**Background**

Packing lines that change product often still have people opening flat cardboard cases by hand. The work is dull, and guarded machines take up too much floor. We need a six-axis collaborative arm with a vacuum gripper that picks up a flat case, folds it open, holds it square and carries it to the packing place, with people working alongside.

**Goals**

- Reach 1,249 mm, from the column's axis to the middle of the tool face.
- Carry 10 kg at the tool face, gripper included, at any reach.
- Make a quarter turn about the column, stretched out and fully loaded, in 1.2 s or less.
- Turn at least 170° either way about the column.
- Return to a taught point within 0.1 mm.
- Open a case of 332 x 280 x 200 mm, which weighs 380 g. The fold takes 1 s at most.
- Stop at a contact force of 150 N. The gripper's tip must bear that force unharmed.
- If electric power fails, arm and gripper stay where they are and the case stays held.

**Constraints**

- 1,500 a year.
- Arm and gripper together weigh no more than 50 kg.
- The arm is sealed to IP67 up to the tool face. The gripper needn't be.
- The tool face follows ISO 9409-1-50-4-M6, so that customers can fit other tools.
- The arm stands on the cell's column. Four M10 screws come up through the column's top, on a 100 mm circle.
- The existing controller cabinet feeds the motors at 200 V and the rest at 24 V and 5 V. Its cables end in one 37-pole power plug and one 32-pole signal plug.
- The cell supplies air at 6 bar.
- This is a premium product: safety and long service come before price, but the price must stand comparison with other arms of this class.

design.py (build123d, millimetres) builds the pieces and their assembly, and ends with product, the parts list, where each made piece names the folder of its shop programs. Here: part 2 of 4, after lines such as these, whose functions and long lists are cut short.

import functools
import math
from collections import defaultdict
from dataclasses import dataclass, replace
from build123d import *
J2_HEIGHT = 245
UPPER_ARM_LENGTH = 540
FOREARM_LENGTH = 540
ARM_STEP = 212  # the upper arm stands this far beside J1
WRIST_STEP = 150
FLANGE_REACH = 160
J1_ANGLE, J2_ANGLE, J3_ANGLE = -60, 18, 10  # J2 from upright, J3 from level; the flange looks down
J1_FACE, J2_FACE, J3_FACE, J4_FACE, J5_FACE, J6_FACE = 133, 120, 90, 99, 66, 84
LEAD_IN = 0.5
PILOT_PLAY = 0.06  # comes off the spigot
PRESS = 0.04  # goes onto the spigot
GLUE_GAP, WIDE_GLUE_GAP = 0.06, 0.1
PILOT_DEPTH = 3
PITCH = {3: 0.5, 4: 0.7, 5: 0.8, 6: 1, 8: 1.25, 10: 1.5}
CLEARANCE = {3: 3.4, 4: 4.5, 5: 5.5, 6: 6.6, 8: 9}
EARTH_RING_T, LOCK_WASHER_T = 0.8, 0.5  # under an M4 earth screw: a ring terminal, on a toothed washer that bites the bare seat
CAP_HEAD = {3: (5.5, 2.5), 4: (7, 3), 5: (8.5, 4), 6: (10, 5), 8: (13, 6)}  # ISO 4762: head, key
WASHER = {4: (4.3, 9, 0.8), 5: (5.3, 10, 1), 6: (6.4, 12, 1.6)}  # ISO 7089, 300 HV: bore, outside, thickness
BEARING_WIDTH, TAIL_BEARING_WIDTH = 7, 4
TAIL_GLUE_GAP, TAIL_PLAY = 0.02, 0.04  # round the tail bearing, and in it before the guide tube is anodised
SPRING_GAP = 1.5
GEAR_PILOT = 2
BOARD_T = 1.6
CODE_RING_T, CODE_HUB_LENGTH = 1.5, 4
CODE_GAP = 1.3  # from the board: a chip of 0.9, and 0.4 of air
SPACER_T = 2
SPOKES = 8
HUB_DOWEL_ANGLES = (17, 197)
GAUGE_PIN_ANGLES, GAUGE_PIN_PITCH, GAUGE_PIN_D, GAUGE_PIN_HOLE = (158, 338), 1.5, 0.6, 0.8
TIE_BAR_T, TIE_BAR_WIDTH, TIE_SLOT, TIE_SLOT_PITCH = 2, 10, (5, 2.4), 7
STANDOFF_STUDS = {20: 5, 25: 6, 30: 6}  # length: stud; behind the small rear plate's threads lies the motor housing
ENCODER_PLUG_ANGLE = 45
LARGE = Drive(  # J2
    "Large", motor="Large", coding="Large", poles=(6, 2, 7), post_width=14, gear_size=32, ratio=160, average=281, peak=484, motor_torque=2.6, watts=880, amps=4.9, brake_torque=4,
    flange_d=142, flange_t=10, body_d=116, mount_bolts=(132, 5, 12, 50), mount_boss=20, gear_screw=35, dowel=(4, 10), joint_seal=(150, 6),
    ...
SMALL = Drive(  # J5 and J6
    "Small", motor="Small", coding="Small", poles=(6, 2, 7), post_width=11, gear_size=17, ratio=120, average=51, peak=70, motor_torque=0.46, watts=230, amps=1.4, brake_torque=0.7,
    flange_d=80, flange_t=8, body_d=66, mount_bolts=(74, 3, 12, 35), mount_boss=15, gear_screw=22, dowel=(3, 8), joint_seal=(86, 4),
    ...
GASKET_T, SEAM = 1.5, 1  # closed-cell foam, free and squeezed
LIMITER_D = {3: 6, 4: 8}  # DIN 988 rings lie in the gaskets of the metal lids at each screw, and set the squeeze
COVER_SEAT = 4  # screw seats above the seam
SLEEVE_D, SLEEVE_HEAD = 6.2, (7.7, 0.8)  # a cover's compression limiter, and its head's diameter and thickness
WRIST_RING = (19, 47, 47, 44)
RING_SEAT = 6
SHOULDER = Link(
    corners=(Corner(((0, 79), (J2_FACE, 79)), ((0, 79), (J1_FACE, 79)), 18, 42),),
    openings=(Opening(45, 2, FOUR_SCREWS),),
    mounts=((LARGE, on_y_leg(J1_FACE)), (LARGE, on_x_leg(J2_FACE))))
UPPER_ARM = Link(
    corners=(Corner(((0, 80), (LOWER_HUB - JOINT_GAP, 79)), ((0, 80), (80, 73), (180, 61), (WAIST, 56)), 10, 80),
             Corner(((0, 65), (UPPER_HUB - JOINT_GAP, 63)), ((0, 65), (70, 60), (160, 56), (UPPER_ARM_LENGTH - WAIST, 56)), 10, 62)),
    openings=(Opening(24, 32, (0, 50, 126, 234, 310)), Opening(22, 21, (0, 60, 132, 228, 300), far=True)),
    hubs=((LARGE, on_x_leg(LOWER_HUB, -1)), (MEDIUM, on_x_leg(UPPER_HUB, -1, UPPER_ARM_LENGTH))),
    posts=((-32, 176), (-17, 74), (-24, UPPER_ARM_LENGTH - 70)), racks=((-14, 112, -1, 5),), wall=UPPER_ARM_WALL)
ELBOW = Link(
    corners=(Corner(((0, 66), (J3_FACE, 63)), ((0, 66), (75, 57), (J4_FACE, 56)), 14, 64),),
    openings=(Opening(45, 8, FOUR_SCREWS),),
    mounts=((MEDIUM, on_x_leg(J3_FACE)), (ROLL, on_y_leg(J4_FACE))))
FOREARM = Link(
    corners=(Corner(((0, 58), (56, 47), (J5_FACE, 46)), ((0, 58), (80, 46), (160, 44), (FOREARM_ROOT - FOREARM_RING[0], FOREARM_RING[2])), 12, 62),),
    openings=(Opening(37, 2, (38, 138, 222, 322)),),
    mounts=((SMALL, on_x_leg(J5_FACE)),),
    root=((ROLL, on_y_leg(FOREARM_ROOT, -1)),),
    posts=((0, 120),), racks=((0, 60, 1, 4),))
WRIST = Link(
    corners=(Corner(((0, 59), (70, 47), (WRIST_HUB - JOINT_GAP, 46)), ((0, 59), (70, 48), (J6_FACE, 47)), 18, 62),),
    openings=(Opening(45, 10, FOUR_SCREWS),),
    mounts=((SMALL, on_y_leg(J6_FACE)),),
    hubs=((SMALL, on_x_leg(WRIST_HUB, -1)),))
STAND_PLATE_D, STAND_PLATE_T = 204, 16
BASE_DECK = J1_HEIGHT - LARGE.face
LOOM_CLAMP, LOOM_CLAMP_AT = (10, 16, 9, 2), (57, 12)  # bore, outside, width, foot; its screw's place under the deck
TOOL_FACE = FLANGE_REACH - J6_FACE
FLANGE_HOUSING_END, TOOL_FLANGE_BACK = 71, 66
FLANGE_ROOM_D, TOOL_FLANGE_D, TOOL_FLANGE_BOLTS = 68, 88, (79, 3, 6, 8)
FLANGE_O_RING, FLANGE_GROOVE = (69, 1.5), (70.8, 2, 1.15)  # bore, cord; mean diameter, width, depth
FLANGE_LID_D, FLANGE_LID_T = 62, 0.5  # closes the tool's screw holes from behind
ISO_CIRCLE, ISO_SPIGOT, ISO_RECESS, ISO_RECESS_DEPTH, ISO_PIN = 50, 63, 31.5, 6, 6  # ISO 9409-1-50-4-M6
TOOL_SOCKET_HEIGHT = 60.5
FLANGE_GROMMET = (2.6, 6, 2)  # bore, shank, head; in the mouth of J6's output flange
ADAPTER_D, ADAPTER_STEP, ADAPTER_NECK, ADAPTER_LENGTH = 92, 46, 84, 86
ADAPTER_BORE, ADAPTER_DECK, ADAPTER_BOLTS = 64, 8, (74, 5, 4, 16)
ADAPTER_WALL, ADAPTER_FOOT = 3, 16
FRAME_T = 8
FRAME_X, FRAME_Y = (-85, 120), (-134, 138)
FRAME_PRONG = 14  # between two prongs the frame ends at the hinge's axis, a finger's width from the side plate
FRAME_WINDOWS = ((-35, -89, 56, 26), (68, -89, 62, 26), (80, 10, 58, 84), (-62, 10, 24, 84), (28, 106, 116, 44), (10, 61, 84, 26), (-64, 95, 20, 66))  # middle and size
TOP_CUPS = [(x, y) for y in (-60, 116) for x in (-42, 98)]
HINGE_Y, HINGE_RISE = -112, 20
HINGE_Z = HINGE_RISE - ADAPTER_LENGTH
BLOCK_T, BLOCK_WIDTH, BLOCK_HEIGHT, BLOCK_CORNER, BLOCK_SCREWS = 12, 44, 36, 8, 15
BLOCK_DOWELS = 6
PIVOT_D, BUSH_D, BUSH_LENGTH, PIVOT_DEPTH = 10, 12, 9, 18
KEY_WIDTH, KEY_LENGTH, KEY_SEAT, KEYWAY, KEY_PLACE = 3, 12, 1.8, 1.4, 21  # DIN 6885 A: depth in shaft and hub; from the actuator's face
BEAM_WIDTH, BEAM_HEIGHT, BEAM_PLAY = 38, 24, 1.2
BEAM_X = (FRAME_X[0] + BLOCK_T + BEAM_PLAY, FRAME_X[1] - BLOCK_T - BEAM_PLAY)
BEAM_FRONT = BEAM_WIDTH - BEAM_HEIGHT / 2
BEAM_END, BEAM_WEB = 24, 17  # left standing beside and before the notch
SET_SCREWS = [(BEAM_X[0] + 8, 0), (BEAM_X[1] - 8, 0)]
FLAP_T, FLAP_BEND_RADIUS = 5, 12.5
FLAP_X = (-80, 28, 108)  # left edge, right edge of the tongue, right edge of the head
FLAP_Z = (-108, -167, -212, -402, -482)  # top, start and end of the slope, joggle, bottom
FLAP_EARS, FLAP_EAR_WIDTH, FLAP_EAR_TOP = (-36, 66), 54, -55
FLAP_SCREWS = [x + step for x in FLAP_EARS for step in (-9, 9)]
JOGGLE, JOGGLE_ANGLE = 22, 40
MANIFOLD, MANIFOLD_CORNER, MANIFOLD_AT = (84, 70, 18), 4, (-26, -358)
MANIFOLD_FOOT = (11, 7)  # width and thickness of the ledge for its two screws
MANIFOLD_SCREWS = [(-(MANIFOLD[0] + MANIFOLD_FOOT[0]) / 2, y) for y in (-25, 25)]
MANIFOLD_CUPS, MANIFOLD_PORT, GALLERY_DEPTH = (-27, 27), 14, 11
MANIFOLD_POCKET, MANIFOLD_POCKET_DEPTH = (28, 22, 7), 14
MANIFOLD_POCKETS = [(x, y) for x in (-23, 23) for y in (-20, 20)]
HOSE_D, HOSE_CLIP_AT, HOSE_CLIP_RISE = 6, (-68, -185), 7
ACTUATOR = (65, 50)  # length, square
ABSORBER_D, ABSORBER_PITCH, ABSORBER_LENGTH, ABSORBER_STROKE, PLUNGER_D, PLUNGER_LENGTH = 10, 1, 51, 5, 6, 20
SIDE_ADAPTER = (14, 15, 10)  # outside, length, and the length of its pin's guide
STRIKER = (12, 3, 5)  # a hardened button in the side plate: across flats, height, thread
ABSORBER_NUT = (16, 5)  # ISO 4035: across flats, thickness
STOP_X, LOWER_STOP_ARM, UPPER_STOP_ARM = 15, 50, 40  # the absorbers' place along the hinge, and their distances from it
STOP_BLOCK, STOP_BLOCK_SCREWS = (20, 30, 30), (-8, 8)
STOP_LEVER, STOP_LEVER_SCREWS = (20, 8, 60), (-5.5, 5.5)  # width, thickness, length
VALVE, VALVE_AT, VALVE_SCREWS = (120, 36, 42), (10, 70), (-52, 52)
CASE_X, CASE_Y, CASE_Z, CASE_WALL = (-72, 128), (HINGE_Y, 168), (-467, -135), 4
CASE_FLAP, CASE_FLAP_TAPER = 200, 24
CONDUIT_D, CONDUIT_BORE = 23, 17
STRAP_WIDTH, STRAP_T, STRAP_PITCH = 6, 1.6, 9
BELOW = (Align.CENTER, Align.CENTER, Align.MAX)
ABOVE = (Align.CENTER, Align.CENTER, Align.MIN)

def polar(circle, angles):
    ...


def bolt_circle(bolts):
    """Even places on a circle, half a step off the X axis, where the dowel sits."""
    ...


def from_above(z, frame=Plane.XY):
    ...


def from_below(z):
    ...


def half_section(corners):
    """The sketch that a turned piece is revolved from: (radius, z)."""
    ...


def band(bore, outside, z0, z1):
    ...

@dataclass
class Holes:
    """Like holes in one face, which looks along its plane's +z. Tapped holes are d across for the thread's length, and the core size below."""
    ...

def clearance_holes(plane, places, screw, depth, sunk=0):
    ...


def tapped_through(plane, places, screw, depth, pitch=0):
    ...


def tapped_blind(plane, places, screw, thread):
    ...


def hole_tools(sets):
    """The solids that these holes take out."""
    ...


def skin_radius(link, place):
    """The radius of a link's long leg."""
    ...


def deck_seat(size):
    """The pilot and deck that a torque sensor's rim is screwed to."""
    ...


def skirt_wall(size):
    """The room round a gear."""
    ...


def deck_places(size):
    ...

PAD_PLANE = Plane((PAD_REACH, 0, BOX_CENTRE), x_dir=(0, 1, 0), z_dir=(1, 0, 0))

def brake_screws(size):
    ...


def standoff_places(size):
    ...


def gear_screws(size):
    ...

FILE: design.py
def rotor_shaft_profile(size):
    """From the front: nose seal, wave generator, seal and bearing (k5), collar, magnets, locating bearing, the brake's hub that shuts it in, tail hub."""
    r, bore, nose, shoulder = size.bearing[1] / 2, size.shaft_bore / 2, size.nose_floor - 0.5, size.plate_back + BEARING_WIDTH
    journal, hub, tail, middle = r + 0.005, r - 0.5 + PRESS / 2, (size.neck + PRESS) / 2, r + 1.5 - GLUE_GAP / 2
    return [(bore, nose), (size.neck / 2, nose, LEAD_IN), (size.neck / 2, size.cam_top), (hub, size.cam_top, 0.3), (hub, size.front + 3), (journal, size.front + 3, 0.3), (journal, size.floor),
            (middle, size.floor), (middle, size.floor - 2), (r + 3, size.floor - 2), (r + 3, size.stack_top), (middle, size.stack_top), (middle, shoulder, 0.3), (journal, shoulder),
            (journal, size.plate_back + 0.2, 0.3), (hub, size.plate_back + 0.2), (hub, size.brake_hub_end, 0.3), (tail, size.brake_hub_end), (tail, size.shaft_end, 0.3), (bore, size.shaft_end)]


def make_rotor_shaft(size):
    with BuildPart() as shaft:
        revolve(half_section(rotor_shaft_profile(size)), Axis.Z)
    return shaft.part


def tail_hub_profile(size):
    """Pressed on the rotor's tail. The ball bearing that centres the guide tube is bonded into it, and so is the motor's code ring."""
    bore, sleeve, bearing, ring, end = size.neck / 2, size.bearing[1] / 2 + 2.5, (size.tail_bearing[2] + TAIL_GLUE_GAP) / 2, (size.code_ring[1] + GLUE_GAP) / 2, size.tail_hub_end
    rim = size.code_ring[1] / 2 + 1.2
    return [(bore, size.brake_hub_end, 0.3), (sleeve, size.brake_hub_end, LEAD_IN), (sleeve, size.brake_end - 1), (rim, size.brake_end - 1, 0.3), (rim, end - 1, 0.3),
            (ring, end - 1, 0.3), (ring, end), (bearing, end, 0.3), (bearing, end + TAIL_BEARING_WIDTH), (bore, end + TAIL_BEARING_WIDTH)]


def make_tail_hub(size):
    with BuildPart() as hub:
        revolve(half_section(tail_hub_profile(size)), Axis.Z)
    return hub.part


def output_flange_material(size):
    """Light alloy where J2 has to lift it."""
    return "steel C45" if size is LARGE else "aluminium 7075-T6"


def output_flange_profile(size):
    """The lid of the gear's grease: it lies on an O-ring, and no hole passes it inside that. Its bore holds the guide tube, and the lip seal on the rotor's nose."""
    rim, pilot, spigot, top = size.spline_d / 2 + 2, (size.spline_bore - PILOT_PLAY) / 2, (size.hub_bore - PILOT_PLAY) / 2, size.hub_top + PILOT_DEPTH
    tube, mouth, plate = (size.tube[0] + GLUE_GAP) / 2, size.tube[0] / 2 - size.tube[1], size.gear_top + size.output_t
    under = size.gear_top - GEAR_PILOT
    boss = [(size.boss_d / 2, under), (size.boss_d / 2, under - size.hub_boss, LEAD_IN)] if size.hub_boss else []
    return [(mouth, top, 1), (spigot, top, LEAD_IN), (spigot, size.hub_top), (size.hub_d / 2, size.hub_top), (size.hub_d / 2, plate), (rim, plate, LEAD_IN), (rim, size.gear_top, 0.3),
            (pilot, size.gear_top), (pilot, under, LEAD_IN), *boss, (size.nose_seal[0] / 2, under - size.hub_boss, 0.3), (size.nose_seal[0] / 2, size.nose_floor),
            (tube, size.nose_floor, LEAD_IN), (tube, size.tube_top), (mouth, size.tube_top)]


def hub_screws(size):
    return polar(size.hub_bolts[0], (45, 90, 135, 225, 270, 315))


def hub_dowels(size):
    return polar(size.hub_bolts[0], HUB_DOWEL_ANGLES)


def sensor_board_screws(size):
    return polar(size.hub_bolts[0], (0, 180))


def output_flange_holes(size):
    screw, (_, hub_screw, _, length) = size.spline_bolts[1], size.hub_bolts
    run_out = 1.6 * PITCH[hub_screw]
    thread = length + hub_screw + 0.2 - size.sensor_t + run_out
    return [clearance_holes(from_above(size.gear_top + size.output_t), bolt_circle(size.spline_bolts), screw, size.output_t, sunk=screw + 0.2),
            Holes(from_above(size.hub_top), hub_screws(size), hub_screw, thread + run_out, through=False, thread=thread, pitch=PITCH[hub_screw]),
            Holes(from_above(size.hub_top), hub_dowels(size), size.dowel[0], size.dowel[1] / 2 + 2, through=False, reamed=True)]


def make_output_flange(size):
    with BuildPart() as flange:
        revolve(half_section(output_flange_profile(size)), Axis.Z)
        add(hole_tools(output_flange_holes(size)), mode=Mode.SUBTRACT)
    return flange.part


def torque_sensor_profile(size):
    rim, bore = (size.sensor_d - PILOT_PLAY) / 2, size.hub_bore / 2
    return [(bore, size.face, LEAD_IN), (rim, size.face, LEAD_IN), (rim, size.hub_top, LEAD_IN), (bore, size.hub_top, LEAD_IN)]


def sensor_windows(size):
    """The slots between the spokes: mean radius, width, and the angle from a spoke to the middle of a slot's round end."""
    radius, width = (size.rim_bore + size.hub_d) / 4, (size.rim_bore - size.hub_d) / 2
    return radius, width, math.degrees(math.asin((width + size.spoke_width) / 2 / radius))


def torque_sensor_holes(size):
    top, screw = from_above(size.face), size.hub_bolts[1]
    return [clearance_holes(top, hub_screws(size), screw, size.sensor_t, sunk=screw + 0.2), tapped_through(top, deck_places(size), size.deck_bolts[1], size.sensor_t),
            tapped_through(top, sensor_board_screws(size), 3, size.sensor_t), Holes(top, polar(size.deck_bolts[0], [90]) + hub_dowels(size), size.dowel[0], size.sensor_t, reamed=True)]


def make_torque_sensor(size):
    radius, width, start = sensor_windows(size)
    with BuildPart() as sensor:
        revolve(half_section(torque_sensor_profile(size)), Axis.Z)
        with BuildSketch(Plane.XY.offset(size.hub_top)):
            with PolarLocations(0, SPOKES):
                SlotArc(Edge.make_circle(radius, start_angle=start, end_angle=360 / SPOKES - start), width)
        extrude(amount=size.sensor_t, mode=Mode.SUBTRACT)
        add(hole_tools(torque_sensor_holes(size)), mode=Mode.SUBTRACT)
    return sensor.part


def guide_tube_d(size):
    """Ground. The tail bearing floats on its anodised skin, cold or warm, so the rear bearing alone locates the rotor."""
    return size.tube[0] - TAIL_PLAY


def make_guide_tube(size):
    with BuildPart() as tube:
        revolve(band(size.tube[0] - 2 * size.tube[1], guide_tube_d(size), size.tail, size.tube_top), Axis.Z)
    return tube.part


def tie_bar_span(size):
    return 2 * standoff_places(size)[2][0]


def make_tie_bar(size):
    with BuildPart() as bar:
        with BuildSketch():
            SlotCenterToCenter(tie_bar_span(size), TIE_BAR_WIDTH)
            with GridLocations(tie_bar_span(size), 0, 2, 1):
                Circle(CLEARANCE[3] / 2, mode=Mode.SUBTRACT)
            with GridLocations(TIE_SLOT_PITCH, 0, 4, 1):
                SlotOverall(*TIE_SLOT, rotation=90, mode=Mode.SUBTRACT)
        extrude(amount=TIE_BAR_T)
    return bar.part


def encoder_plug(size):
    """Outside the code ring."""
    return polar(size.code_ring[1] + 12, [ENCODER_PLUG_ANGLE])[0]


def sensor_plugs(size):
    """Where the sensors' cable comes in, and where it goes on."""
    return polar(size.rim_bore / 2 + size.tube[0] / 2 + 3, (90, 270))


def gauge_pins(size, angle):
    """One bridge's four pins stand in a row on the sensor's hub."""
    return [polar(size.hub_d - 2 * GAUGE_PIN_PITCH * k, [angle])[0] for k in range(1, 5)]


def make_encoder_board(size):
    """A ring with notches for the motor's and the brake's plugs, and a flat toward the neighbouring drive."""
    radius = size.standoff_circle / 2 + 4
    with BuildPart() as board:
        with BuildSketch():
            Circle(radius)
            Circle(size.tube[0] / 2 + 1, mode=Mode.SUBTRACT)
            with Locations((0, -size.standoff_circle / 4 - 7 - radius)):
                Rectangle(2 * radius, 2 * radius, mode=Mode.SUBTRACT)
            with PolarLocations(radius, 2):
                RectangleRounded(18, size.post_width + 3, 1.5, mode=Mode.SUBTRACT)
            with Locations(*standoff_places(size)):
                Circle(1.6, mode=Mode.SUBTRACT)
        extrude(amount=BOARD_T)
    return board.part


def make_sensor_board(size):
    with BuildPart() as board:
        with BuildSketch():
            Circle(size.rim_bore / 2 - 0.7)
            Circle(size.tube[0] / 2, mode=Mode.SUBTRACT)
            with Locations(*sensor_board_screws(size)):
                Circle(1.6, mode=Mode.SUBTRACT)
            with Locations(*[pin for angle in GAUGE_PIN_ANGLES for pin in gauge_pins(size, angle)]):
                Circle(GAUGE_PIN_HOLE / 2, mode=Mode.SUBTRACT)
        extrude(amount=BOARD_T)
    return board.part


def make_tool_board():
    """Takes the place of the last sensor board, and serves the tool sockets too."""
    return make_sensor_board(SMALL)


# ================================================================ flange unit
def flange_housing_profile():
    start, radius, _, seat = WRIST_RING
    spigot, room, recess = seat - WIDE_GLUE_GAP / 2, FLANGE_ROOM_D / 2, TOOL_FLANGE_D / 2
    clear, *skirt = skirt_wall(SMALL)
    return [(recess, FLANGE_HOUSING_END, 0.3), (radius, FLANGE_HOUSING_END, 1.5), (radius, start, 0.3), (spigot, start), (spigot, start - RING_SEAT, LEAD_IN), (clear[0], start - RING_SEAT, LEAD_IN),
            *skirt, *deck_seat(SMALL), (SMALL.rim_bore / 2, SMALL.deck_back), (room, SMALL.deck_back), (room, TOOL_FLANGE_BACK), (recess, TOOL_FLANGE_BACK)]


def tool_socket_plane(side):
    """The spot face of an M8 socket."""
    return Plane((side * (WRIST_RING[1] - 1), 0, TOOL_SOCKET_HEIGHT), x_dir=(0, side, 0), z_dir=(side, 0, 0))


def flange_housing_holes():
    wall = WRIST_RING[1] - FLANGE_ROOM_D / 2 + 0.5
    sockets = [Holes(tool_socket_plane(side).offset(1), [(0, 0)], 8, wall, thread=wall, pitch=1, counterbore=(12, 1)) for side in (1, -1)]
    deck = from_above(SMALL.deck_back)
    return [clearance_holes(deck, deck_places(SMALL), SMALL.deck_bolts[1], SMALL.deck_t), Holes(deck, polar(SMALL.deck_bolts[0], [90]), SMALL.dowel[0], SMALL.deck_t, reamed=True),
            tapped_blind(from_above(TOOL_FLANGE_BACK), bolt_circle(TOOL_FLANGE_BOLTS), 3, 7.5),
            Holes(from_above(TOOL_FLANGE_BACK), polar(TOOL_FLANGE_BOLTS[0], [60]), 3, 6, through=False, reamed=True), *sockets]


def make_flange_housing():
    with BuildPart() as housing:
        revolve(half_section(flange_housing_profile()), Axis.Z)
        add(hole_tools(flange_housing_holes()), mode=Mode.SUBTRACT)
    return housing.part


def tool_flange_profile():
    rim, spigot, recess, floor = (TOOL_FLANGE_D - PILOT_PLAY) / 2, (ISO_SPIGOT - 0.02) / 2, ISO_RECESS / 2, TOOL_FACE - ISO_RECESS_DEPTH
    return [(recess, TOOL_FACE, LEAD_IN), (spigot, TOOL_FACE, LEAD_IN), (spigot, FLANGE_HOUSING_END), (rim, FLANGE_HOUSING_END, 0.3), (rim, TOOL_FLANGE_BACK, LEAD_IN),
            (0, TOOL_FLANGE_BACK), (0, floor), (recess, floor)]


def tool_flange_holes():
    face, rim = from_above(TOOL_FACE), from_above(FLANGE_HOUSING_END)
    thick, thin = TOOL_FACE - TOOL_FLANGE_BACK, FLANGE_HOUSING_END - TOOL_FLANGE_BACK
    return [tapped_through(face, bolt_circle((ISO_CIRCLE, 6, 4)), 6, thick), Holes(face, polar(ISO_CIRCLE, [90]), ISO_PIN, thick, reamed=True),
            clearance_holes(rim, bolt_circle(TOOL_FLANGE_BOLTS), 3, thin, sunk=3), Holes(rim, polar(TOOL_FLANGE_BOLTS[0], [60]), 3, thin, reamed=True)]


def make_tool_flange():
    with BuildPart() as flange:
        revolve(half_section(tool_flange_profile()), Axis.Z)
        middle, width, depth = FLANGE_GROOVE
        revolve(band(middle - width, middle + width, TOOL_FLANGE_BACK, TOOL_FLANGE_BACK + depth), Axis.Z, mode=Mode.SUBTRACT)
        add(hole_tools(tool_flange_holes()), mode=Mode.SUBTRACT)
    return flange.part


def make_flange_lid():
    with BuildPart() as lid:
        with BuildSketch():
            Circle(FLANGE_LID_D / 2)
        extrude(amount=FLANGE_LID_T)
    return lid.part


# ================================================================ gripper
def adapter_profile():
    pilot, bore = (ISO_RECESS - PILOT_PLAY) / 2, ADAPTER_BORE / 2
    return [(0, ISO_RECESS_DEPTH - 1), (pilot, ISO_RECESS_DEPTH - 1, LEAD_IN), (pilot, 0), (ADAPTER_D / 2, 0, 2), (ADAPTER_D / 2, -ADAPTER_STEP, 1), (ADAPTER_NECK / 2, -ADAPTER_STEP),
            (ADAPTER_NECK / 2, -ADAPTER_LENGTH, LEAD_IN), (bore, -ADAPTER_LENGTH, LEAD_IN), (bore, -ADAPTER_DECK), (0, -ADAPTER_DECK)]


def adapter_reliefs():
    """The bore is widened above the foot: diameter, lower and upper end."""
    step = ADAPTER_WALL - ADAPTER_STEP
    return [(ADAPTER_NECK - 2 * ADAPTER_WALL, ADAPTER_FOOT - ADAPTER_LENGTH, step), (ADAPTER_D - 2 * ADAPTER_WALL, step, -ADAPTER_DECK)]


def adapter_holes():
    top, bottom = from_above(0), from_below(-ADAPTER_LENGTH)
    return [clearance_holes(top, bolt_circle((ISO_CIRCLE, 6, 4)), 6, ADAPTER_DECK), Holes(top, polar(ISO_CIRCLE, [90]), ISO_PIN, ADAPTER_DECK, reamed=True),
            tapped_blind(bottom, bolt_circle(ADAPTER_BOLTS), 5, 10), Holes(bottom, polar(ADAPTER_BOLTS[0], (0, 180)), 4, 7, through=False, reamed=True)]


def make_adapter():
    with BuildPart() as adapter:
        revolve(half_section(adapter_profile()), Axis.Z)
        for relief in adapter_reliefs():
            revolve(band(0, *relief), Axis.Z, mode=Mode.SUBTRACT)
        add(hole_tools(adapter_holes()), mode=Mode.SUBTRACT)
    return adapter.part


BLOCK_PLACES = [(x, HINGE_Y + y) for x in (FRAME_X[0] + BLOCK_T / 2, FRAME_X[1] - BLOCK_T / 2) for y in (-BLOCK_SCREWS, BLOCK_SCREWS)]
BLOCK_DOWEL_PLACES = [(x, HINGE_Y + y) for x, _ in BLOCK_PLACES[::2] for y in (-BLOCK_DOWELS, BLOCK_DOWELS)]
STOP_BLOCK_PLACES = [(STOP_X, HINGE_Y + STOP_BLOCK[1] / 2 + y) for y in STOP_BLOCK_SCREWS]
VALVE_PLACES = [(VALVE_AT[0] + x, VALVE_AT[1]) for x in VALVE_SCREWS]


def frame_outline():
    with BuildSketch() as outline:
        with Locations((sum(FRAME_X) / 2, sum(FRAME_Y) / 2)):
            Rectangle(FRAME_X[1] - FRAME_X[0], FRAME_Y[1] - FRAME_Y[0])
        with Locations((sum(FRAME_X) / 2, HINGE_Y)):
            Rectangle(FRAME_X[1] - FRAME_X[0] - 2 * FRAME_PRONG, BLOCK_WIDTH, align=(Align.CENTER, Align.MAX), mode=Mode.SUBTRACT)
        fillet(outline.vertices(), 4)
        Circle(ADAPTER_BORE / 2 - 1, mode=Mode.SUBTRACT)
        for x, y, length, width in FRAME_WINDOWS:
            with Locations((x, y)):
                RectangleRounded(length, width, 8, mode=Mode.SUBTRACT)
    return outline.sketch


def frame_holes():
    top = from_above(FRAME_T)
    return [clearance_holes(top, bolt_circle(ADAPTER_BOLTS) + BLOCK_PLACES + STOP_BLOCK_PLACES, 5, FRAME_T),
            Holes(top, polar(ADAPTER_BOLTS[0], (0, 180)) + BLOCK_DOWEL_PLACES, 4, FRAME_T, reamed=True),
            tapped_through(top, [(STOP_X, HINGE_Y + UPPER_STOP_ARM)], ABSORBER_D, FRAME_T, ABSORBER_PITCH),
            tapped_through(top, TOP_CUPS, 10, FRAME_T), tapped_through(top, VALVE_PLACES, 4, FRAME_T)]


def make_frame():
    with BuildPart() as frame:
        extrude(frame_outline(), FRAME_T)
        add(hole_tools(frame_holes()), mode=Mode.SUBTRACT)
    return frame.part


def hinge_block_holes():
    """The block's origin is on the hinge's axis, in its outer face."""
    inner, foot = from_above(BLOCK_T), Plane((0, -HINGE_RISE, BLOCK_T / 2), x_dir=(1, 0, 0), z_dir=(0, -1, 0))
    pair = [(-BLOCK_SCREWS, 0), (BLOCK_SCREWS, 0)]
    return [Holes(inner, [(0, 0)], BUSH_D, BLOCK_T, reamed=True), clearance_holes(inner, pair, 4, BLOCK_T, sunk=4.2), tapped_blind(foot, pair, 5, 10),
            Holes(foot, [(-BLOCK_DOWELS, 0), (BLOCK_DOWELS, 0)], 4, 7, through=False, reamed=True)]


def make_hinge_block():
    with BuildPart() as block:
        with BuildSketch() as outline:
            with Locations((0, BLOCK_HEIGHT / 2 - HINGE_RISE)):
                Rectangle(BLOCK_WIDTH, BLOCK_HEIGHT)
            fillet(outline.vertices().group_by(Axis.Y)[-1], BLOCK_CORNER)
        extrude(amount=BLOCK_T)
        add(hole_tools(hinge_block_holes()), mode=Mode.SUBTRACT)
    return block.part


def hinge_beam_holes():
    """The beam's X axis is the hinge's."""
    ends = [Plane((x, 0, 0), x_dir=(0, 1, 0), z_dir=(way, 0, 0)) for x, way in zip(BEAM_X, (-1, 1))]
    return [*(Holes(end, [(0, 0)], PIVOT_D, BEAM_END, reamed=True) for end in ends),
            tapped_through(Plane.XZ.offset(BEAM_FRONT), [(STOP_X, z) for z in STOP_LEVER_SCREWS], 4, BEAM_WEB),
            tapped_blind(Plane.XZ.offset(BEAM_FRONT), [(x, 0) for x in FLAP_SCREWS], 5, 10),
            tapped_through(from_above(BEAM_HEIGHT / 2), SET_SCREWS, 5, BEAM_HEIGHT / 2 - 4)]


def make_hinge_beam():
    with BuildPart() as beam:
        with BuildSketch(Plane.YZ.offset(BEAM_X[0])):
            with Locations((BEAM_WIDTH / 2 - BEAM_FRONT, 0)):
                RectangleRounded(BEAM_WIDTH, BEAM_HEIGHT, 1)
        extrude(amount=BEAM_X[1] - BEAM_X[0])
        with BuildSketch():
            with Locations((sum(BEAM_X) / 2, BEAM_WEB - BEAM_FRONT)):
                Rectangle(BEAM_X[1] - BEAM_X[0] - 2 * BEAM_END, BEAM_WIDTH, align=(Align.CENTER, Align.MIN))
        extrude(amount=BEAM_HEIGHT, both=True, mode=Mode.SUBTRACT)
        add(hole_tools(hinge_beam_holes()), mode=Mode.SUBTRACT)
        with Locations((BEAM_X[0], 0, 0)):
            Box(BEAM_END, PIVOT_D / 2 + KEYWAY, KEY_WIDTH, align=(Align.MIN, Align.MIN, Align.CENTER), mode=Mode.SUBTRACT)
    return beam.part


def stop_block_holes():
    """It hangs under the frame, from z = 0, and holds the lower shock absorber."""
    length = STOP_BLOCK[1]
    return [tapped_blind(from_above(0), [(0, y) for y in STOP_BLOCK_SCREWS], 5, 10),
            tapped_through(Plane.XZ.offset(length / 2), [(0, HINGE_RISE + FRAME_T - LOWER_STOP_ARM)], ABSORBER_D, length, ABSORBER_PITCH)]


def make_stop_block():
    with BuildPart() as block:
        Box(*STOP_BLOCK, align=BELOW)
        fillet(block.edges().filter_by(Axis.Y), 1)
        add(hole_tools(stop_block_holes()), mode=Mode.SUBTRACT)
    return block.part


LEVER_BACK = Plane((STOP_X, BEAM_WEB - BEAM_FRONT + STOP_LEVER[1], 0), x_dir=(-1, 0, 0), z_dir=(0, 1, 0))


def stop_lever_holes():
    return [clearance_holes(LEVER_BACK, [(0, z) for z in STOP_LEVER_SCREWS], 4, STOP_LEVER[1])]


def make_stop_lever():
    """It stands up behind the beam, and comes down on the upper shock absorber as the side plate reaches level."""
    width, thickness, length = STOP_LEVER
    with BuildPart() as lever:
        with BuildSketch(Plane.XY.offset(-BEAM_HEIGHT / 2)):
            with Locations((STOP_X, LEVER_BACK.origin.Y - thickness / 2)):
                RectangleRounded(width, thickness, 1)
        extrude(amount=length)
        add(hole_tools(stop_lever_holes()), mode=Mode.SUBTRACT)
    return lever.part


def side_plate_outline(bottom):
    """The plate as it hangs, seen from outside, down to the given height."""
    (left, tongue, right), (top, knee, throat, *_) = FLAP_X, FLAP_Z
    with BuildSketch() as outline:
        Polygon((left, top), (left, bottom), (tongue, bottom), (tongue, throat), (right, knee), (right, top), align=None)
        with Locations(*[(x, (top + FLAP_EAR_TOP) / 2) for x in FLAP_EARS]):
            Rectangle(FLAP_EAR_WIDTH, FLAP_EAR_TOP - top)
        fillet(outline.vertices(), 4)
        with Locations(*[(x, HINGE_Z) for x in FLAP_SCREWS]):
            Circle(CLEARANCE[5] / 2, mode=Mode.SUBTRACT)
        with Locations(*[(MANIFOLD_AT[0] + x, MANIFOLD_AT[1]) for x in MANIFOLD_CUPS]):
            Circle(CLEARANCE[8] / 2, mode=Mode.SUBTRACT)
    return outline.sketch


def side_plate_threads():
    """For the striker, and for the manifold's screws."""
    places = [(STOP_X, HINGE_Z - LOWER_STOP_ARM), *((MANIFOLD_AT[0] + x, MANIFOLD_AT[1] + y) for x, y in MANIFOLD_SCREWS)]
    return tapped_through(from_above(FLAP_T), places, STRIKER[2], FLAP_T)


def make_side_plate():
    """z = 0 is the face toward the case; the foot is joggled toward it."""
    joggle, bottom = FLAP_Z[3:]
    run, shift = JOGGLE / math.tan(math.radians(JOGGLE_ANGLE)), FLAP_T * math.tan(math.radians(JOGGLE_ANGLE / 2))
    inner = [(0, 0), (joggle, 0), (joggle - run, -JOGGLE), (bottom, -JOGGLE)]
    outer = [(bottom, FLAP_T - JOGGLE), (joggle - run - shift, FLAP_T - JOGGLE), (joggle - shift, FLAP_T), (0, FLAP_T)]
    with BuildPart() as plate:
        with BuildSketch(Plane.YZ) as edge:
            Polygon(*reversed(inner + outer), align=None)
            for corner, radius in ((inner[1], FLAP_BEND_RADIUS), (outer[1], FLAP_BEND_RADIUS), (inner[2], FLAP_BEND_RADIUS + FLAP_T), (outer[2], FLAP_BEND_RADIUS + FLAP_T)):
                fillet(edge.vertices().sort_by_distance((*corner, 0))[0], radius)
        extrude(amount=FLAP_X[2] + 1, both=True)
        extrude(side_plate_outline(bottom), JOGGLE + 1, both=True, mode=Mode.INTERSECT)
        add(hole_tools([side_plate_threads()]), mode=Mode.SUBTRACT)
    return plate.part


def manifold_holes():
    """Two cup ports and the hose port meet in a cross gallery, which a set screw plugs"""
    length, _, thick = MANIFOLD
    back, end = from_below(0), Plane((length / 2, 0, GALLERY_DEPTH), x_dir=(0, 1, 0), z_dir=(1, 0, 0))
    return [tapped_blind(back, [(x, 0) for x in MANIFOLD_CUPS], 8, 8.5), clearance_holes(from_above(MANIFOLD_FOOT[1]), MANIFOLD_SCREWS, 5, MANIFOLD_FOOT[1]),
            Holes(from_above(thick), [(MANIFOLD_PORT, 0)], 5, 8, through=False, thread=5.5, pitch=PITCH[5]),
            Holes(end, [(0, 0)], 8, length / 2 - MANIFOLD_CUPS[0] + 4, through=False, thread=10, pitch=PITCH[8], point=118)]


def make_manifold():
    with BuildPart() as manifold:
        with BuildSketch():
            with Locations((-MANIFOLD_FOOT[0] / 2, 0)):
                RectangleRounded(MANIFOLD[0] + MANIFOLD_FOOT[0], MANIFOLD[1], MANIFOLD_CORNER)
        extrude(amount=MANIFOLD[2])
        with Locations((-MANIFOLD[0] / 2, 0, MANIFOLD_FOOT[1])):
            Box(MANIFOLD_FOOT[0], *MANIFOLD[1:], align=(Align.MAX, Align.CENTER, Align.MIN), mode=Mode.SUBTRACT)
        with BuildSketch():
            with Locations(*MANIFOLD_POCKETS):
                RectangleRounded(*MANIFOLD_POCKET)
        extrude(amount=MANIFOLD_POCKET_DEPTH, mode=Mode.SUBTRACT)
        for holes in manifold_holes():
            add(hole_tools([holes]), mode=Mode.SUBTRACT)
    return manifold.part


# ================================================================ bought parts of a drive, in the drive's frame
def gear_o_ring(size):
    """Bore and cord."""
    return (size.spline_d + 6, 1.5) if size.brim_t > 3 else (size.spline_d + 4, 1)


def o_ring_groove(bore, cord, face, way):
    """It squeezes the cord by a fifth, and is three quarters full."""
    return band(bore - 0.3 * cord, bore + 2.4 * cord, face, face + way * 0.8 * cord)


def make_flexspline(size):
    """A hat: brim, diaphragm and the thin wall that carries the teeth."""
    z, top, cup = size.flange_t, size.flange_t + size.brim_t, size.pitch_d / 2
    with BuildPart() as spline:
        revolve(half_section([(size.spline_d / 2, z), (size.flange_d / 2 - 0.2, z), (size.flange_d / 2 - 0.2, top), (cup, top), (cup, size.cam_top),
                              (cup - 0.8, size.cam_top), (cup - 0.8, top - 0.6), (size.spline_d / 2, top - 0.6)]), Axis.Z)
        revolve(o_ring_groove(*gear_o_ring(size), z, 1), Axis.Z, mode=Mode.SUBTRACT)
        add(hole_tools([clearance_holes(from_above(top), bolt_circle(size.mount_bolts) + gear_screws(size), size.mount_bolts[1], size.brim_t)]), mode=Mode.SUBTRACT)
    return spline.part


def raceway(size, play):
    """The vee in which the crossed rollers run."""
    r, middle, roller = size.race_d / 2 + play, size.flange_t + (size.brim_t + size.race_top) / 2, size.brim_t - 0.5
    return [(r, middle - roller), (r + roller, middle), (r, middle + roller)]

def make_outer_race(size):
    z, top, r, rim = size.flange_t + size.brim_t, size.flange_t + size.race_top, size.race_d / 2 + 0.04, size.flange_d / 2 - 0.2
    with BuildPart() as race:
        revolve(half_section([(r, z), *raceway(size, 0.04), (r, top), (rim, top, LEAD_IN), (rim, z)]), Axis.Z)
        add(hole_tools([clearance_holes(from_above(top), bolt_circle(size.mount_bolts) + gear_screws(size), size.mount_bolts[1], top - z)]), mode=Mode.SUBTRACT)
    return race.part


def make_inner_race(size):
    z, top, r, bore = size.flange_t + size.brim_t + 1, size.flange_t + size.race_top, size.race_d / 2, size.pitch_d / 2 + 1.5
    with BuildPart() as race:
        revolve(half_section([(bore, z), (r, z), *raceway(size, 0), (r, top), (bore, top)]), Axis.Z)
    return race.part


def spline_holes(size):
    screw, length = size.spline_bolts[1], size.spline_bolts[3]
    return Holes(from_above(size.gear_top), bolt_circle(size.spline_bolts), screw, length - 1, pitch=PITCH[screw])


def make_circular_spline(size):
    z, teeth, pilot = size.flange_t + size.race_top, size.pitch_d / 2 + 0.1, size.spline_bore / 2
    with BuildPart() as spline:
        revolve(half_section([(teeth, z), (size.spline_d / 2, z), (size.spline_d / 2, size.gear_top), (pilot, size.gear_top, 0.3), (pilot, size.cam_top), (teeth, size.cam_top)]), Axis.Z)
        revolve(o_ring_groove(*size.output_o_ring, size.gear_top, -1), Axis.Z, mode=Mode.SUBTRACT)
        add(hole_tools([spline_holes(size)]), mode=Mode.SUBTRACT)
    return spline.part


def make_wave_generator(size):
    """Hub, cam and flexible bearing; the oval cam is drawn round"""
    bore, cam, z = size.bearing[1] / 2 - 0.5, size.pitch_d / 2 - 0.9, size.flange_t + size.race_top
    with BuildPart() as generator:
        revolve(half_section([(bore, size.front + 3), (bore + 4, size.front + 3), (bore + 4, z), (cam, z, LEAD_IN), (cam, size.cam_top, LEAD_IN), (bore, size.cam_top)]), Axis.Z)
        revolve(band(2 * cam - 10, 2 * cam - 3, size.cam_top - 1, size.cam_top), Axis.Z, mode=Mode.SUBTRACT)
        if size.hub_boss:
            revolve(band(0, size.boss_d + 2, size.cam_top - size.hub_boss, size.cam_top), Axis.Z, mode=Mode.SUBTRACT)
    return generator.part


def make_o_ring(bore, cord):
    with BuildPart() as ring:
        Torus((bore + cord) / 2, cord / 2)
    return ring.part


def make_gear_o_ring(size):
    return make_o_ring(*gear_o_ring(size))


def make_stator(size):
    """Stack, potted end windings with a thermistor in them, and a post with the motor's Nano-Fit socket."""
    outside, bore, _, winding = size.stator
    with BuildPart() as stator:
        revolve(band(bore, outside, size.stack_end, size.stack_top), Axis.Z)
        revolve(band(bore + 2, outside - 3, size.stack_end - winding, size.stack_top + winding), Axis.Z)
        with Locations((size.brake[0] / 2, 0, size.stack_end - winding + 1)):
            Box(4, 6, 9, align=BELOW)
        with Locations((size.socket_x, 0, size.board_back)):
            Box(8, size.post_width, size.rear - 1 - size.board_back, align=ABOVE)
            Box(6.7, 1.25 * size.poles[0] + 1.7, 6.2, align=ABOVE, mode=Mode.SUBTRACT)
    return stator.part


def make_magnet_ring(size):
    with BuildPart() as ring:
        revolve(band(size.bearing[1] + 3, size.stator[1] - 1, size.stack_end, size.stack_top), Axis.Z)
    return ring.part


def ball_track(bearing, width, play):
    _, bore, outside = bearing
    with BuildSketch(Plane.XZ) as track:
        with Locations(((bore + outside) / 4, width / 2)):
            Circle(0.15 * (outside - bore) + play)
    return track.sketch


def make_bearing_inner(bearing, width):
    _, bore, outside = bearing
    with BuildPart() as ring:
        revolve(band(bore, bore + (outside - bore) / 3 - 0.2, 0, width), Axis.Z)
        revolve(ball_track(bearing, width, 0.02), Axis.Z, mode=Mode.SUBTRACT)
    return ring.part


def make_bearing_outer(bearing, width):
    """With its balls and shields."""
    _, bore, outside = bearing
    third = (outside - bore) / 3
    with BuildPart() as ring:
        revolve(band(outside - third, outside, 0, width), Axis.Z)
        revolve(band(bore + third + 0.2, outside - third, 0.3, width - 0.3), Axis.Z)
        revolve(ball_track(bearing, width, 0), Axis.Z)
    return ring.part


def make_wave_spring(size):
    """Three waves preload the rotor's bearings with 40 to 45 N; the crests are drawn 0.15 into housing and bearing."""
    r, strip = size.bearing[2] / 2, size.spring[0]
    low, high = -0.15, SPRING_GAP + 0.15 - strip
    crests = [(-r, low), (-r / 2, high), (r / 2, low), (r, high)]
    with BuildPart() as spring:
        with BuildSketch(Plane.XZ):
            Polygon(*crests, *[(x, z + strip) for x, z in reversed(crests)], align=None)
        extrude(amount=r, both=True)
        revolve(band(2 * r - 4, 2 * r - 0.3, -1, SPRING_GAP + 1), Axis.Z, mode=Mode.INTERSECT)
    return spring.part


def lip_seal(shaft, outside, width):
    """The lip is drawn a little into its track."""
    r, rim = shaft / 2, outside / 2
    with BuildPart() as seal:
        revolve(half_section([(rim, 0), (rim, width), (rim - 1, width), (rim - 1, 1.2), (r + 1.2, 1.2), (r + 1, width - 0.5), (r + 0.3, width - 0.5), (r - 0.3, width - 1.2), (r + 0.5, 0)]), Axis.Z)
    return seal.part


def make_shaft_seal(size):
    return lip_seal(size.bearing[1], *size.shaft_seal)


def make_nose_seal(size):
    return lip_seal(size.neck, *size.nose_seal)


def make_joint_seal(size):
    return lip_seal(size.flange_d, *size.joint_seal)


def brake_seat(size):
    return size.plate_back - size.brake[2] + 6


def make_brake(size):
    """Counter plate, armature, springs and coil, with a JST PH socket at the side."""
    outside, length = size.brake[:2]
    with BuildPart() as brake:
        revolve(band(size.bearing[1] + 6, outside, size.brake_end, size.plate_back), Axis.Z)
        revolve(band(size.bearing[1], outside - 12, size.plate_back - 5.1, size.plate_back - 1.9), Axis.Z, mode=Mode.SUBTRACT)
        add(hole_tools([clearance_holes(from_below(size.brake_end), brake_screws(size), 3, length, sunk=brake_seat(size) - size.brake_end)]), mode=Mode.SUBTRACT)
        with Locations((-outside / 2, 0, size.brake_end)):
            Box(4, 6, 5, align=ABOVE)
        with Locations((-size.socket_x, 0, size.board_back)):
            Box(8, 2 * size.poles[1] + 4, size.brake_end + 5 - size.board_back, align=ABOVE)
            Box(4.7, 2 * size.poles[1] + 2, 4.7, align=ABOVE, mode=Mode.SUBTRACT)
    return brake.part


def make_brake_disc(size):
    """The disc floats on the splines of its hub; the two are drawn as one"""
    with BuildPart() as disc:
        revolve(band(size.bearing[1] - 1, size.bearing[1] + 3.6, size.plate_back - 1, size.plate_back), Axis.Z)
        revolve(band(size.bearing[1] - 1, size.bearing[1] + 5, size.brake_hub_end, size.plate_back - 1), Axis.Z)
        revolve(band(size.bearing[1], size.brake[0] - 13, size.plate_back - 5, size.plate_back - 2), Axis.Z)
    return disc.part


def make_motor_encoder_ring(size):
    """Two tracks of fine poles on a steel back; one has a pair less, which makes the angle absolute. The field dies out within a few millimetres."""
    with BuildPart() as ring:
        revolve(band(*size.code_ring[:2], size.tail_hub_end - CODE_RING_T, size.tail_hub_end), Axis.Z)
    return ring.part


def make_output_encoder_ring(size):
    """The same tracks on a hub, which rounds the guide tube's end for the wires. It is bonded with a feeler strip in its air gap."""
    outside, wall = size.tube
    bore, mouth, hub, rim, face, end = (outside + 0.02) / 2, outside / 2 - wall, outside / 2 + 2, size.code_ring[1] / 2, size.board_back - CODE_GAP, size.tail - 0.4
    with BuildPart() as ring:
        revolve(half_section([(mouth, end), (mouth, end - 1.2, 0.9), (hub, end - 1.2, 1), (hub, face - CODE_RING_T), (rim, face - CODE_RING_T, LEAD_IN), (rim, face), (bore, face, 0.3), (bore, end)]), Axis.Z)
    return ring.part


def make_gauge_foil(size):
    """Two separate full bridges on one polyimide ring, with their grids on four spokes. Their pins pass through the sensor board and are soldered from above."""
    radius, width, _ = sensor_windows(size)
    with BuildPart() as foil:
        with BuildSketch(Plane.XY.offset(size.face)):
            Circle(radius + 1)
            Circle(radius - 1, mode=Mode.SUBTRACT)
            with PolarLocations(radius, 4):
                Rectangle(width - 1.5, size.spoke_width - 0.5)
            with PolarLocations(radius, 2, GAUGE_PIN_ANGLES[0]):
                Rectangle(width / 2 + 4.6 * GAUGE_PIN_PITCH, 2.4, align=(Align.MAX, Align.CENTER))
        extrude(amount=0.3)
        with Locations(*[(*pin, size.face) for angle in GAUGE_PIN_ANGLES for pin in gauge_pins(size, angle)]):
            Cylinder(GAUGE_PIN_D / 2, SPACER_T + BOARD_T + 1, align=ABOVE)
    return foil.part


# ================================================================ standard parts
def make_cap_screw(d, length):
    head, key = CAP_HEAD[d]
    with BuildPart() as screw:
        revolve(half_section([(0, -length), (d / 2, -length, 0.1 * d), (d / 2, 0), (head / 2, 0), (head / 2, d, 0.1 * d), (0, d)]), Axis.Z)
        with BuildSketch(Plane.XY.offset(d)):
            RegularPolygon(key / 2, 6, major_radius=False)
        extrude(amount=-0.55 * d, mode=Mode.SUBTRACT)
    return screw.part


def make_pan_screw(d, length):
    with BuildPart() as screw:
        revolve(half_section([(0, -length), (d / 2, -length, 0.3), (d / 2, 0), (2.8, 0), (2.8, 2.4, 1.2), (0, 2.4)]), Axis.Z)
        with BuildSketch(Plane.XY.offset(2.4)):
            Rectangle(2.8, 0.6)
            Rectangle(0.6, 2.8)
        extrude(amount=-1.4, mode=Mode.SUBTRACT)
    return screw.part


def make_set_screw(d, length):
    with BuildPart() as screw:
        revolve(half_section([(0, -length), (d / 2, -length, 0.6), (d / 2, 0, 0.3), (0, 0)]), Axis.Z)
        with BuildSketch():
            RegularPolygon(d / 4, 6, major_radius=False)
        extrude(amount=-2, mode=Mode.SUBTRACT)
    return screw.part


def make_dowel(d, length):
    with BuildPart() as dowel:
        revolve(half_section([(0, 0), (d / 2, 0, 0.1 * d), (d / 2, length, 0.1 * d), (0, length)]), Axis.Z)
    return dowel.part


def make_diamond_pin(d, length, land, play=0):
    """Its upper half bears on two lands along Y only, so the two pins' distance needn't be exact."""
    with BuildPart() as pin:
        add(make_dowel(d, length))
        with BuildSketch(Plane.XY.offset(length / 2)):
            Circle(d)
            Polygon((0.4 * d, 0), (land / 2, d / 2 + 0.1), (-land / 2, d / 2 + 0.1), (-0.4 * d, 0), (-land / 2, -d / 2 - 0.1), (land / 2, -d / 2 - 0.1),
                    align=None, mode=Mode.SUBTRACT)
        extrude(amount=length / 2, mode=Mode.SUBTRACT)
        if play:
            revolve(band(d - play, 2 * d, length / 2, length), Axis.Z, mode=Mode.SUBTRACT)
        revolve(band(0, d + PRESS / 2, 1, length / 2), Axis.Z)
    return pin.part


def make_standoff(length):
    """Hexagon 5, M3 stud below and M3 hole above."""
    with BuildPart() as standoff:
        with BuildSketch():
            RegularPolygon(2.5, 6, major_radius=False)
        extrude(amount=length)
        Cylinder(1.5, STANDOFF_STUDS[length], align=BELOW)
        with Locations((0, 0, length)):
            Cylinder(1.5, 7, align=BELOW, mode=Mode.SUBTRACT)
    return standoff.part


def make_spacer():
    with BuildPart() as spacer:
        revolve(band(3.2, 6, 0, SPACER_T), Axis.Z)
    return spacer.part


def make_lock_washer():
    """DIN 6797 A 4.3, pressed flat."""
    with BuildPart() as washer:
        with BuildSketch():
            Circle(4)
            Circle(2.15, mode=Mode.SUBTRACT)
            with PolarLocations(4, 8):
                Rectangle(1.8, 1.1, mode=Mode.SUBTRACT)
        extrude(amount=LOCK_WASHER_T)
    return washer.part


def make_limiter(screw, thickness):
    with BuildPart() as ring:
        revolve(band(screw + 0.1, LIMITER_D[screw], 0, thickness), Axis.Z)
    return ring.part


def make_cover_limiter():
    """It stands on the casting and takes the screw's whole preload; its head holds the cover against the gasket's spring alone. The knurl isn't drawn"""
    bore, sleeve, head, neck = CLEARANCE[4] / 2, (SLEEVE_D + PRESS) / 2, SLEEVE_HEAD[0] / 2, COVER_SEAT - SLEEVE_HEAD[1]
    with BuildPart() as limiter:
        revolve(half_section([(bore, 0), (sleeve, 0, 0.15), (sleeve, neck), (head, neck), (head, COVER_SEAT), (bore, COVER_SEAT)]), Axis.Z)
    return limiter.part


def make_washer(screw):
    bore, outside, thickness = WASHER[screw]
    with BuildPart() as washer:
        revolve(band(bore, outside, 0, thickness), Axis.Z)
    return washer.part


SOCKET_HEIGHT = 12


def make_socket(d, length):
    """A round panel socket: thread below, hexagon and coupling above; its key, contacts and sealing ring aren't drawn"""
    with BuildPart() as socket:
        Cylinder(d / 2, length, align=BELOW)
        with BuildSketch():
            RegularPolygon(d / 2 + (1 if d < 10 else 2), 6, major_radius=False)
        extrude(amount=3)
        Cylinder(d / 2, SOCKET_HEIGHT, align=ABOVE)
    return socket.part


def make_plug(d, length, cable):
    """The coupling nut, shell and gland of a round cable plug; z = 0 is the socket's mouth."""
    r = d / 2
    with BuildPart() as plug:
        revolve(half_section([(0, 0), (r, 0), (r, -8), (r + 2, -8, 0.5), (r + 2, 5, 0.5), (r + 0.5, 5), (r + 0.5, 0.6 * length), (cable / 2 + 2, 0.75 * length), (cable / 2 + 1, length), (0, length)]), Axis.Z)
    return plug.part


def make_loom_clamp():
    """A rubber-lined P-clip. It is opened round the threaded loom, which runs along X, and its screw draws it shut."""
    (bore, outside, width, foot), reach = LOOM_CLAMP, LOOM_CLAMP_AT[1]
    with BuildPart() as clamp:
        with BuildSketch(Plane.XY.offset(outside / 2)):
            Rectangle(width, reach, align=(Align.CENTER, Align.MIN))
            with Locations((0, reach)):
                Circle(width / 2)
                Circle(CLEARANCE[4] / 2, mode=Mode.SUBTRACT)
        extrude(amount=-foot)
        Cylinder(outside / 2, width, rotation=(0, 90, 0))
        Cylinder(bore / 2, width, rotation=(0, 90, 0), mode=Mode.SUBTRACT)
    return clamp.part


def make_flange_grommet():
    """It is slit, and grips the wires on the turning side of J6; z = 0 lies under its head."""
    (bore, shank, head), seat = FLANGE_GROMMET, SMALL.tube[0] / 2 - SMALL.tube[1] + 0.2
    with BuildPart() as grommet:
        revolve(half_section([(bore / 2, -shank, 1), (seat, -shank, 1), (seat, 0), (seat + 0.6, 0), (seat + 0.6, head), (bore / 2, head, 1)]), Axis.Z)
    return grommet.part


# ================================================================ bought parts of gripper and conduit
def make_bush():
    with BuildPart() as bush:
        revolve(band(PIVOT_D + 0.05, BUSH_D + PRESS, BLOCK_T + 1 - BUSH_LENGTH, BLOCK_T), Axis.Z)
        revolve(band(PIVOT_D + 0.05, BUSH_D + 6, BLOCK_T, BLOCK_T + 1), Axis.Z)
    return bush.part


ACTUATOR_PORTS = (-18, -40)


def make_actuator():
    """Its shaft and pilot leave the mounting face along +z; the air ports are on its +x side, the switch's lead on top."""
    length, square = ACTUATOR
    with BuildPart() as body:
        with BuildSketch():
            RectangleRounded(square, square - 4, 5)
        extrude(amount=-length)
        revolve(half_section([(0, 0), ((BUSH_D - PILOT_PLAY) / 2, 0), ((BUSH_D - PILOT_PLAY) / 2, PILOT_DEPTH, 0.3), (0, PILOT_DEPTH)]), Axis.Z)
        Cylinder(PIVOT_D / 2 + 0.03, 80, mode=Mode.SUBTRACT)
        with GridLocations(2 * BLOCK_SCREWS, 0, 2, 1):
            Cylinder(2, 10, align=BELOW, mode=Mode.SUBTRACT)
        with Locations(*[Plane((square / 2, 8, z), z_dir=(1, 0, 0)) for z in ACTUATOR_PORTS]):
            Cylinder(4.5, 10, align=ABOVE)
    return body.part


KEY_FLOOR = Plane((PIVOT_D / 2 - KEY_SEAT, 0, KEY_PLACE), x_dir=(0, 0, 1), z_dir=(1, 0, 0))


def make_actuator_shaft():
    end = BLOCK_T + PIVOT_DEPTH - 1
    with BuildPart() as shaft:
        revolve(half_section([(0, -39.9), (PIVOT_D / 2, -39.9), (PIVOT_D / 2, end, LEAD_IN), (0, end)]), Axis.Z)
        with BuildSketch(KEY_FLOOR):
            SlotOverall(KEY_LENGTH, KEY_WIDTH)
        extrude(amount=KEY_WIDTH, mode=Mode.SUBTRACT)
    return shaft.part


def make_key():
    with BuildPart() as key:
        with BuildSketch():
            SlotOverall(KEY_LENGTH, KEY_WIDTH)
        extrude(amount=KEY_WIDTH)
    return key.part


def make_absorber():
    """A threaded body with spanner flats at its tail; z = 0 is the stop face of its adapter."""
    r = ABSORBER_D / 2
    with BuildPart() as body:
        revolve(half_section([(0, -ABSORBER_LENGTH), (r, -ABSORBER_LENGTH, LEAD_IN), (r, -SIDE_ADAPTER[2], LEAD_IN), (0, -SIDE_ADAPTER[2])]), Axis.Z)
        Cylinder(PLUNGER_D / 2 + 0.02, PLUNGER_LENGTH + 0.1, align=BELOW, mode=Mode.SUBTRACT)
        with Locations((0, 0, -ABSORBER_LENGTH)):
            Box(r, r + 1, 4, align=BELOW)
    return body.part


def make_side_load_adapter():
    """A hardened sleeve, locked on the absorber's nose."""
    outside, length, guide = SIDE_ADAPTER
    bore = PLUNGER_D / 2 + 0.02
    with BuildPart() as sleeve:
        revolve(half_section([(bore, 0), (outside / 2, 0, 1), (outside / 2, -length, LEAD_IN), (ABSORBER_D / 2, -length), (ABSORBER_D / 2, -guide), (bore, -guide)]), Axis.Z)
    return sleeve.part


def make_striker():
    flats, height, stud = STRIKER
    with BuildPart() as button:
        with BuildSketch():
            RegularPolygon(flats / 2, 6, major_radius=False)
        extrude(amount=height)
        Cylinder(stud / 2, FLAP_T, align=BELOW)
    return button.part


def make_absorber_plunger():
    """The adapter's pin and the piston rod behind it are drawn as one"""
    with BuildPart() as plunger:
        Cylinder(PLUNGER_D / 2, PLUNGER_LENGTH, align=BELOW)
        fillet(plunger.edges().sort_by(Axis.Z)[-1], 1.5)
    return plunger.part


def make_absorber_nut():
    with BuildPart() as nut:
        with BuildSketch():
            RegularPolygon(ABSORBER_NUT[0] / 2, 6, major_radius=False)
            Circle(ABSORBER_D / 2, mode=Mode.SUBTRACT)
        extrude(amount=ABSORBER_NUT[1])
    return nut.part


def make_suction_cup(d, height, thread, stem):
    """Bellows below z = 0, hollow threaded stem above."""
    r, fold = d / 2, (height - 6) / 5
    outer = [(8, 0), (8, -6), *((r * (0.92 if k % 2 else 0.62), -6 - k * fold) for k in range(1, 5)), (r, -height)]
    inner = [(x - 3, z) for x, z in reversed(outer[2:])]
    with BuildPart() as cup:
        revolve(half_section([(2.5, stem), (thread / 2, stem), (thread / 2, 0), *outer, *inner, (2.5, -7)]), Axis.Z)
    return cup.part


ELBOW_RISE, ELBOW_REACH = 13, 18


def make_hose_elbow():
    """M5 swivel elbow; the hose leaves along +x."""
    with BuildPart() as elbow:
        Cylinder(2.5, 4, align=BELOW)
        with BuildSketch():
            RegularPolygon(4.5, 6, major_radius=False)
        extrude(amount=5)
        Cylinder(4.4, ELBOW_RISE, align=ABOVE)
        with Locations(Plane((-5, 0, ELBOW_RISE), z_dir=(1, 0, 0))):
            Cylinder(6, ELBOW_REACH + 5, align=ABOVE)
        with Locations(Plane((-2, 0, ELBOW_RISE), z_dir=(1, 0, 0))):
            Cylinder(2, ELBOW_REACH + 2, align=ABOVE, mode=Mode.SUBTRACT)
        with Locations((0, 0, ELBOW_RISE)):
            Cylinder(1.25, ELBOW_RISE + 4, align=BELOW, mode=Mode.SUBTRACT)
    return elbow.part


def make_hose_clip():
    """A sticky foot and a split eye; the hose runs along Y."""
    with BuildPart() as clip:
        with BuildSketch(Plane.XZ):
            Rectangle(16, 2, align=(Align.CENTER, Align.MIN))
            Rectangle(4, HOSE_CLIP_RISE, align=(Align.CENTER, Align.MIN))
            with Locations((0, HOSE_CLIP_RISE)):
                Circle(HOSE_D / 2 + 1.2)
                Circle(HOSE_D / 2, mode=Mode.SUBTRACT)
                Rectangle(HOSE_D / 2, HOSE_D, align=(Align.CENTER, Align.MIN), mode=Mode.SUBTRACT)
        extrude(amount=5, both=True)
    return clip.part


# Ports of the valve terminal: place on its body, and the way out
PORT_LENGTH = 6
VALVE_PORTS = {"air": ((-25, 0, 42), (0, 0, 1)), "signal": ((60, 0, 32), (1, 0, 0)), "side": ((-60, -9, 34), (-1, 0, 0)),
               "open": ((-60, -9, 21), (-1, 0, 0)), "shut": ((-60, 9, 21), (-1, 0, 0)),
               "cup 1": ((-60, -9, 8), (-1, 0, 0)), "cup 2": ((50, -18, 15), (0, -1, 0)), "cup 3": ((8, 18, 15), (0, 1, 0)), "cup 4": ((28, 18, 15), (0, 1, 0))}
VALVE_FOOT = 6


def make_valve_terminal():
    with BuildPart() as valve:
        with BuildSketch():
            RectangleRounded(*VALVE[:2], 2)
        extrude(amount=VALVE[2])
        with Locations(*[(x, 0, VALVE[2]) for x in (-4, 18, 40)]):
            Box(1, VALVE[1], 30, mode=Mode.SUBTRACT)
        with Locations(*[Plane(place, z_dir=way) for place, way in VALVE_PORTS.values()]):
            Cylinder(5, PORT_LENGTH, align=ABOVE)
        with Locations(VALVE_PORTS["air"][0]):
            Cylinder(CONDUIT_D / 2 + 3, PORT_LENGTH, align=ABOVE)
        add(hole_tools([clearance_holes(from_above(VALVE[2]), [(x, 0) for x in VALVE_SCREWS], 4, VALVE[2], sunk=VALVE[2] - VALVE_FOOT)]), mode=Mode.SUBTRACT)
    return valve.part


def holder_radius(link, place):
    return max(skin_radius(link, place + side * (STRAP_PITCH + STRAP_WIDTH + 5) / 2) for side in (-1, 1))


def make_strap(link, place, side):
    """A double-loop cable tie about Z, drawn onto the link's taper, with its head and cut tail on the side away from the holder."""
    with BuildPart() as strap:
        for middle in (-STRAP_PITCH / 2, STRAP_PITCH / 2):
            (r0, z0), (r1, z1) = ((skin_radius(link, place - side * z), z) for z in (middle - STRAP_WIDTH / 2, middle + STRAP_WIDTH / 2))
            revolve(half_section([(r0, z0), (r0 + STRAP_T, z0), (r1 + STRAP_T, z1), (r1, z1)]), Axis.Z)
        with Locations((-skin_radius(link, place) - 4, 0)):
            Box(6, 9, STRAP_PITCH + STRAP_WIDTH + 2)
            with Locations((-6, 0, STRAP_PITCH / 2)):
                Box(9, STRAP_T, STRAP_WIDTH)
    return strap.part


def make_holder(reach):
    """A foot on the link's skin at x = 0, with two tunnels for the straps, a stem, and an eye round the conduit; the eye's hinge and latch aren't drawn"""
    width = STRAP_PITCH + STRAP_WIDTH + 5
    with BuildPart() as holder:
        with BuildSketch():
            with Locations((reach / 2, 0)):
                Rectangle(reach, 18)
            with Locations((4, 0)):
                RectangleRounded(8, 28, 2)
            with Locations((reach, 0)):
                Circle(CONDUIT_D / 2 + 4)
                Circle(CONDUIT_D / 2, mode=Mode.SUBTRACT)
        extrude(amount=width / 2, both=True)
        with Locations((0, 0, -STRAP_PITCH / 2), (0, 0, STRAP_PITCH / 2)):
            Box(2 * STRAP_T, 30, STRAP_WIDTH + 0.4, mode=Mode.SUBTRACT)
    return holder.part


def make_case():
    """An opened slotted case, lying on its side, with its eight flaps standing out."""
    (x0, x1), (y0, y1), (z0, z1) = CASE_X, CASE_Y, CASE_Z

    def panel(a, b, taper):
        slot = CASE_WALL + 1
        right = [(x1, a), (x1, a + slot), (x1 + CASE_FLAP, a + slot + taper), (x1 + CASE_FLAP, b - slot - taper), (x1, b - slot), (x1, b)]
        return right + [(x0 + x1 - x, y) for x, y in reversed(right)]

    with BuildPart() as case:
        with BuildSketch(Plane.XY.offset(z0), Plane.XY.offset(z1 - CASE_WALL)):
            Polygon(*panel(y0, y1, 0), align=None)
        extrude(amount=CASE_WALL)
        with BuildSketch(Plane.XZ.offset(-y1), Plane.XZ.offset(-y0 - CASE_WALL)):
            Polygon(*panel(z0, z1, CASE_FLAP_TAPER), align=None)
        extrude(amount=CASE_WALL)
    return case.part


# ================================================================ where everything stands
def link_frame(origin, x, y):
    return Plane(origin, x_dir=x, z_dir=x.cross(y)).location


def point(frame, x=0, y=0, z=0):
    return [round(v, 3) for v in (frame * Pos(x, y, z)).position]


def way(frame, x=0, y=0, z=0):
    return [round(v, 6) for v in (frame * Pos(x, y, z)).position - frame.position]


UP, AWAY = Vector(0, 0, 1), Vector(0, 1, 0)
ALONG_UPPER_ARM, ALONG_FOREARM = UP.rotate(Axis.Y, J2_ANGLE), UP.rotate(Axis.Y, 90 - J3_ANGLE)
J2_POINT = UP * (STAND_PLATE_T + J2_HEIGHT)
J3_POINT = J2_POINT + ALONG_UPPER_ARM * UPPER_ARM_LENGTH
J5_POINT = J3_POINT + ALONG_FOREARM * FOREARM_LENGTH
J6_POINT = J5_POINT - AWAY * WRIST_STEP

AT_BASE = Pos(0, 0, STAND_PLATE_T) * Rot(0, 0, 180 - J1_ANGLE)  # the cable box is at the back
AT = {SHOULDER: link_frame(J2_POINT, -AWAY, -UP), UPPER_ARM: link_frame(J2_POINT - AWAY * ARM_STEP, AWAY, ALONG_UPPER_ARM),
      ELBOW: link_frame(J3_POINT, -AWAY, ALONG_FOREARM), FOREARM: link_frame(J5_POINT, -AWAY, -ALONG_FOREARM), WRIST: link_frame(J6_POINT, AWAY, -UP)}
AT_FLANGE = Plane(J6_POINT - UP * J6_FACE, x_dir=(1, 0, 0), z_dir=-UP).location
AT_GRIPPER = Pos(J6_POINT - UP * FLANGE_REACH)
AT_BOX = AT_BASE * PAD_PLANE.offset(SEAM).location
AT_LOOM_CLAMP = AT_BASE * Pos(LOOM_CLAMP_AT[0], 0, BASE_DECK - LARGE.deck_t - LOOM_CLAMP[1] / 2)
AT_FLANGE_GROMMET = AT_FLANGE * Pos(0, 0, SMALL.hub_top + PILOT_DEPTH)
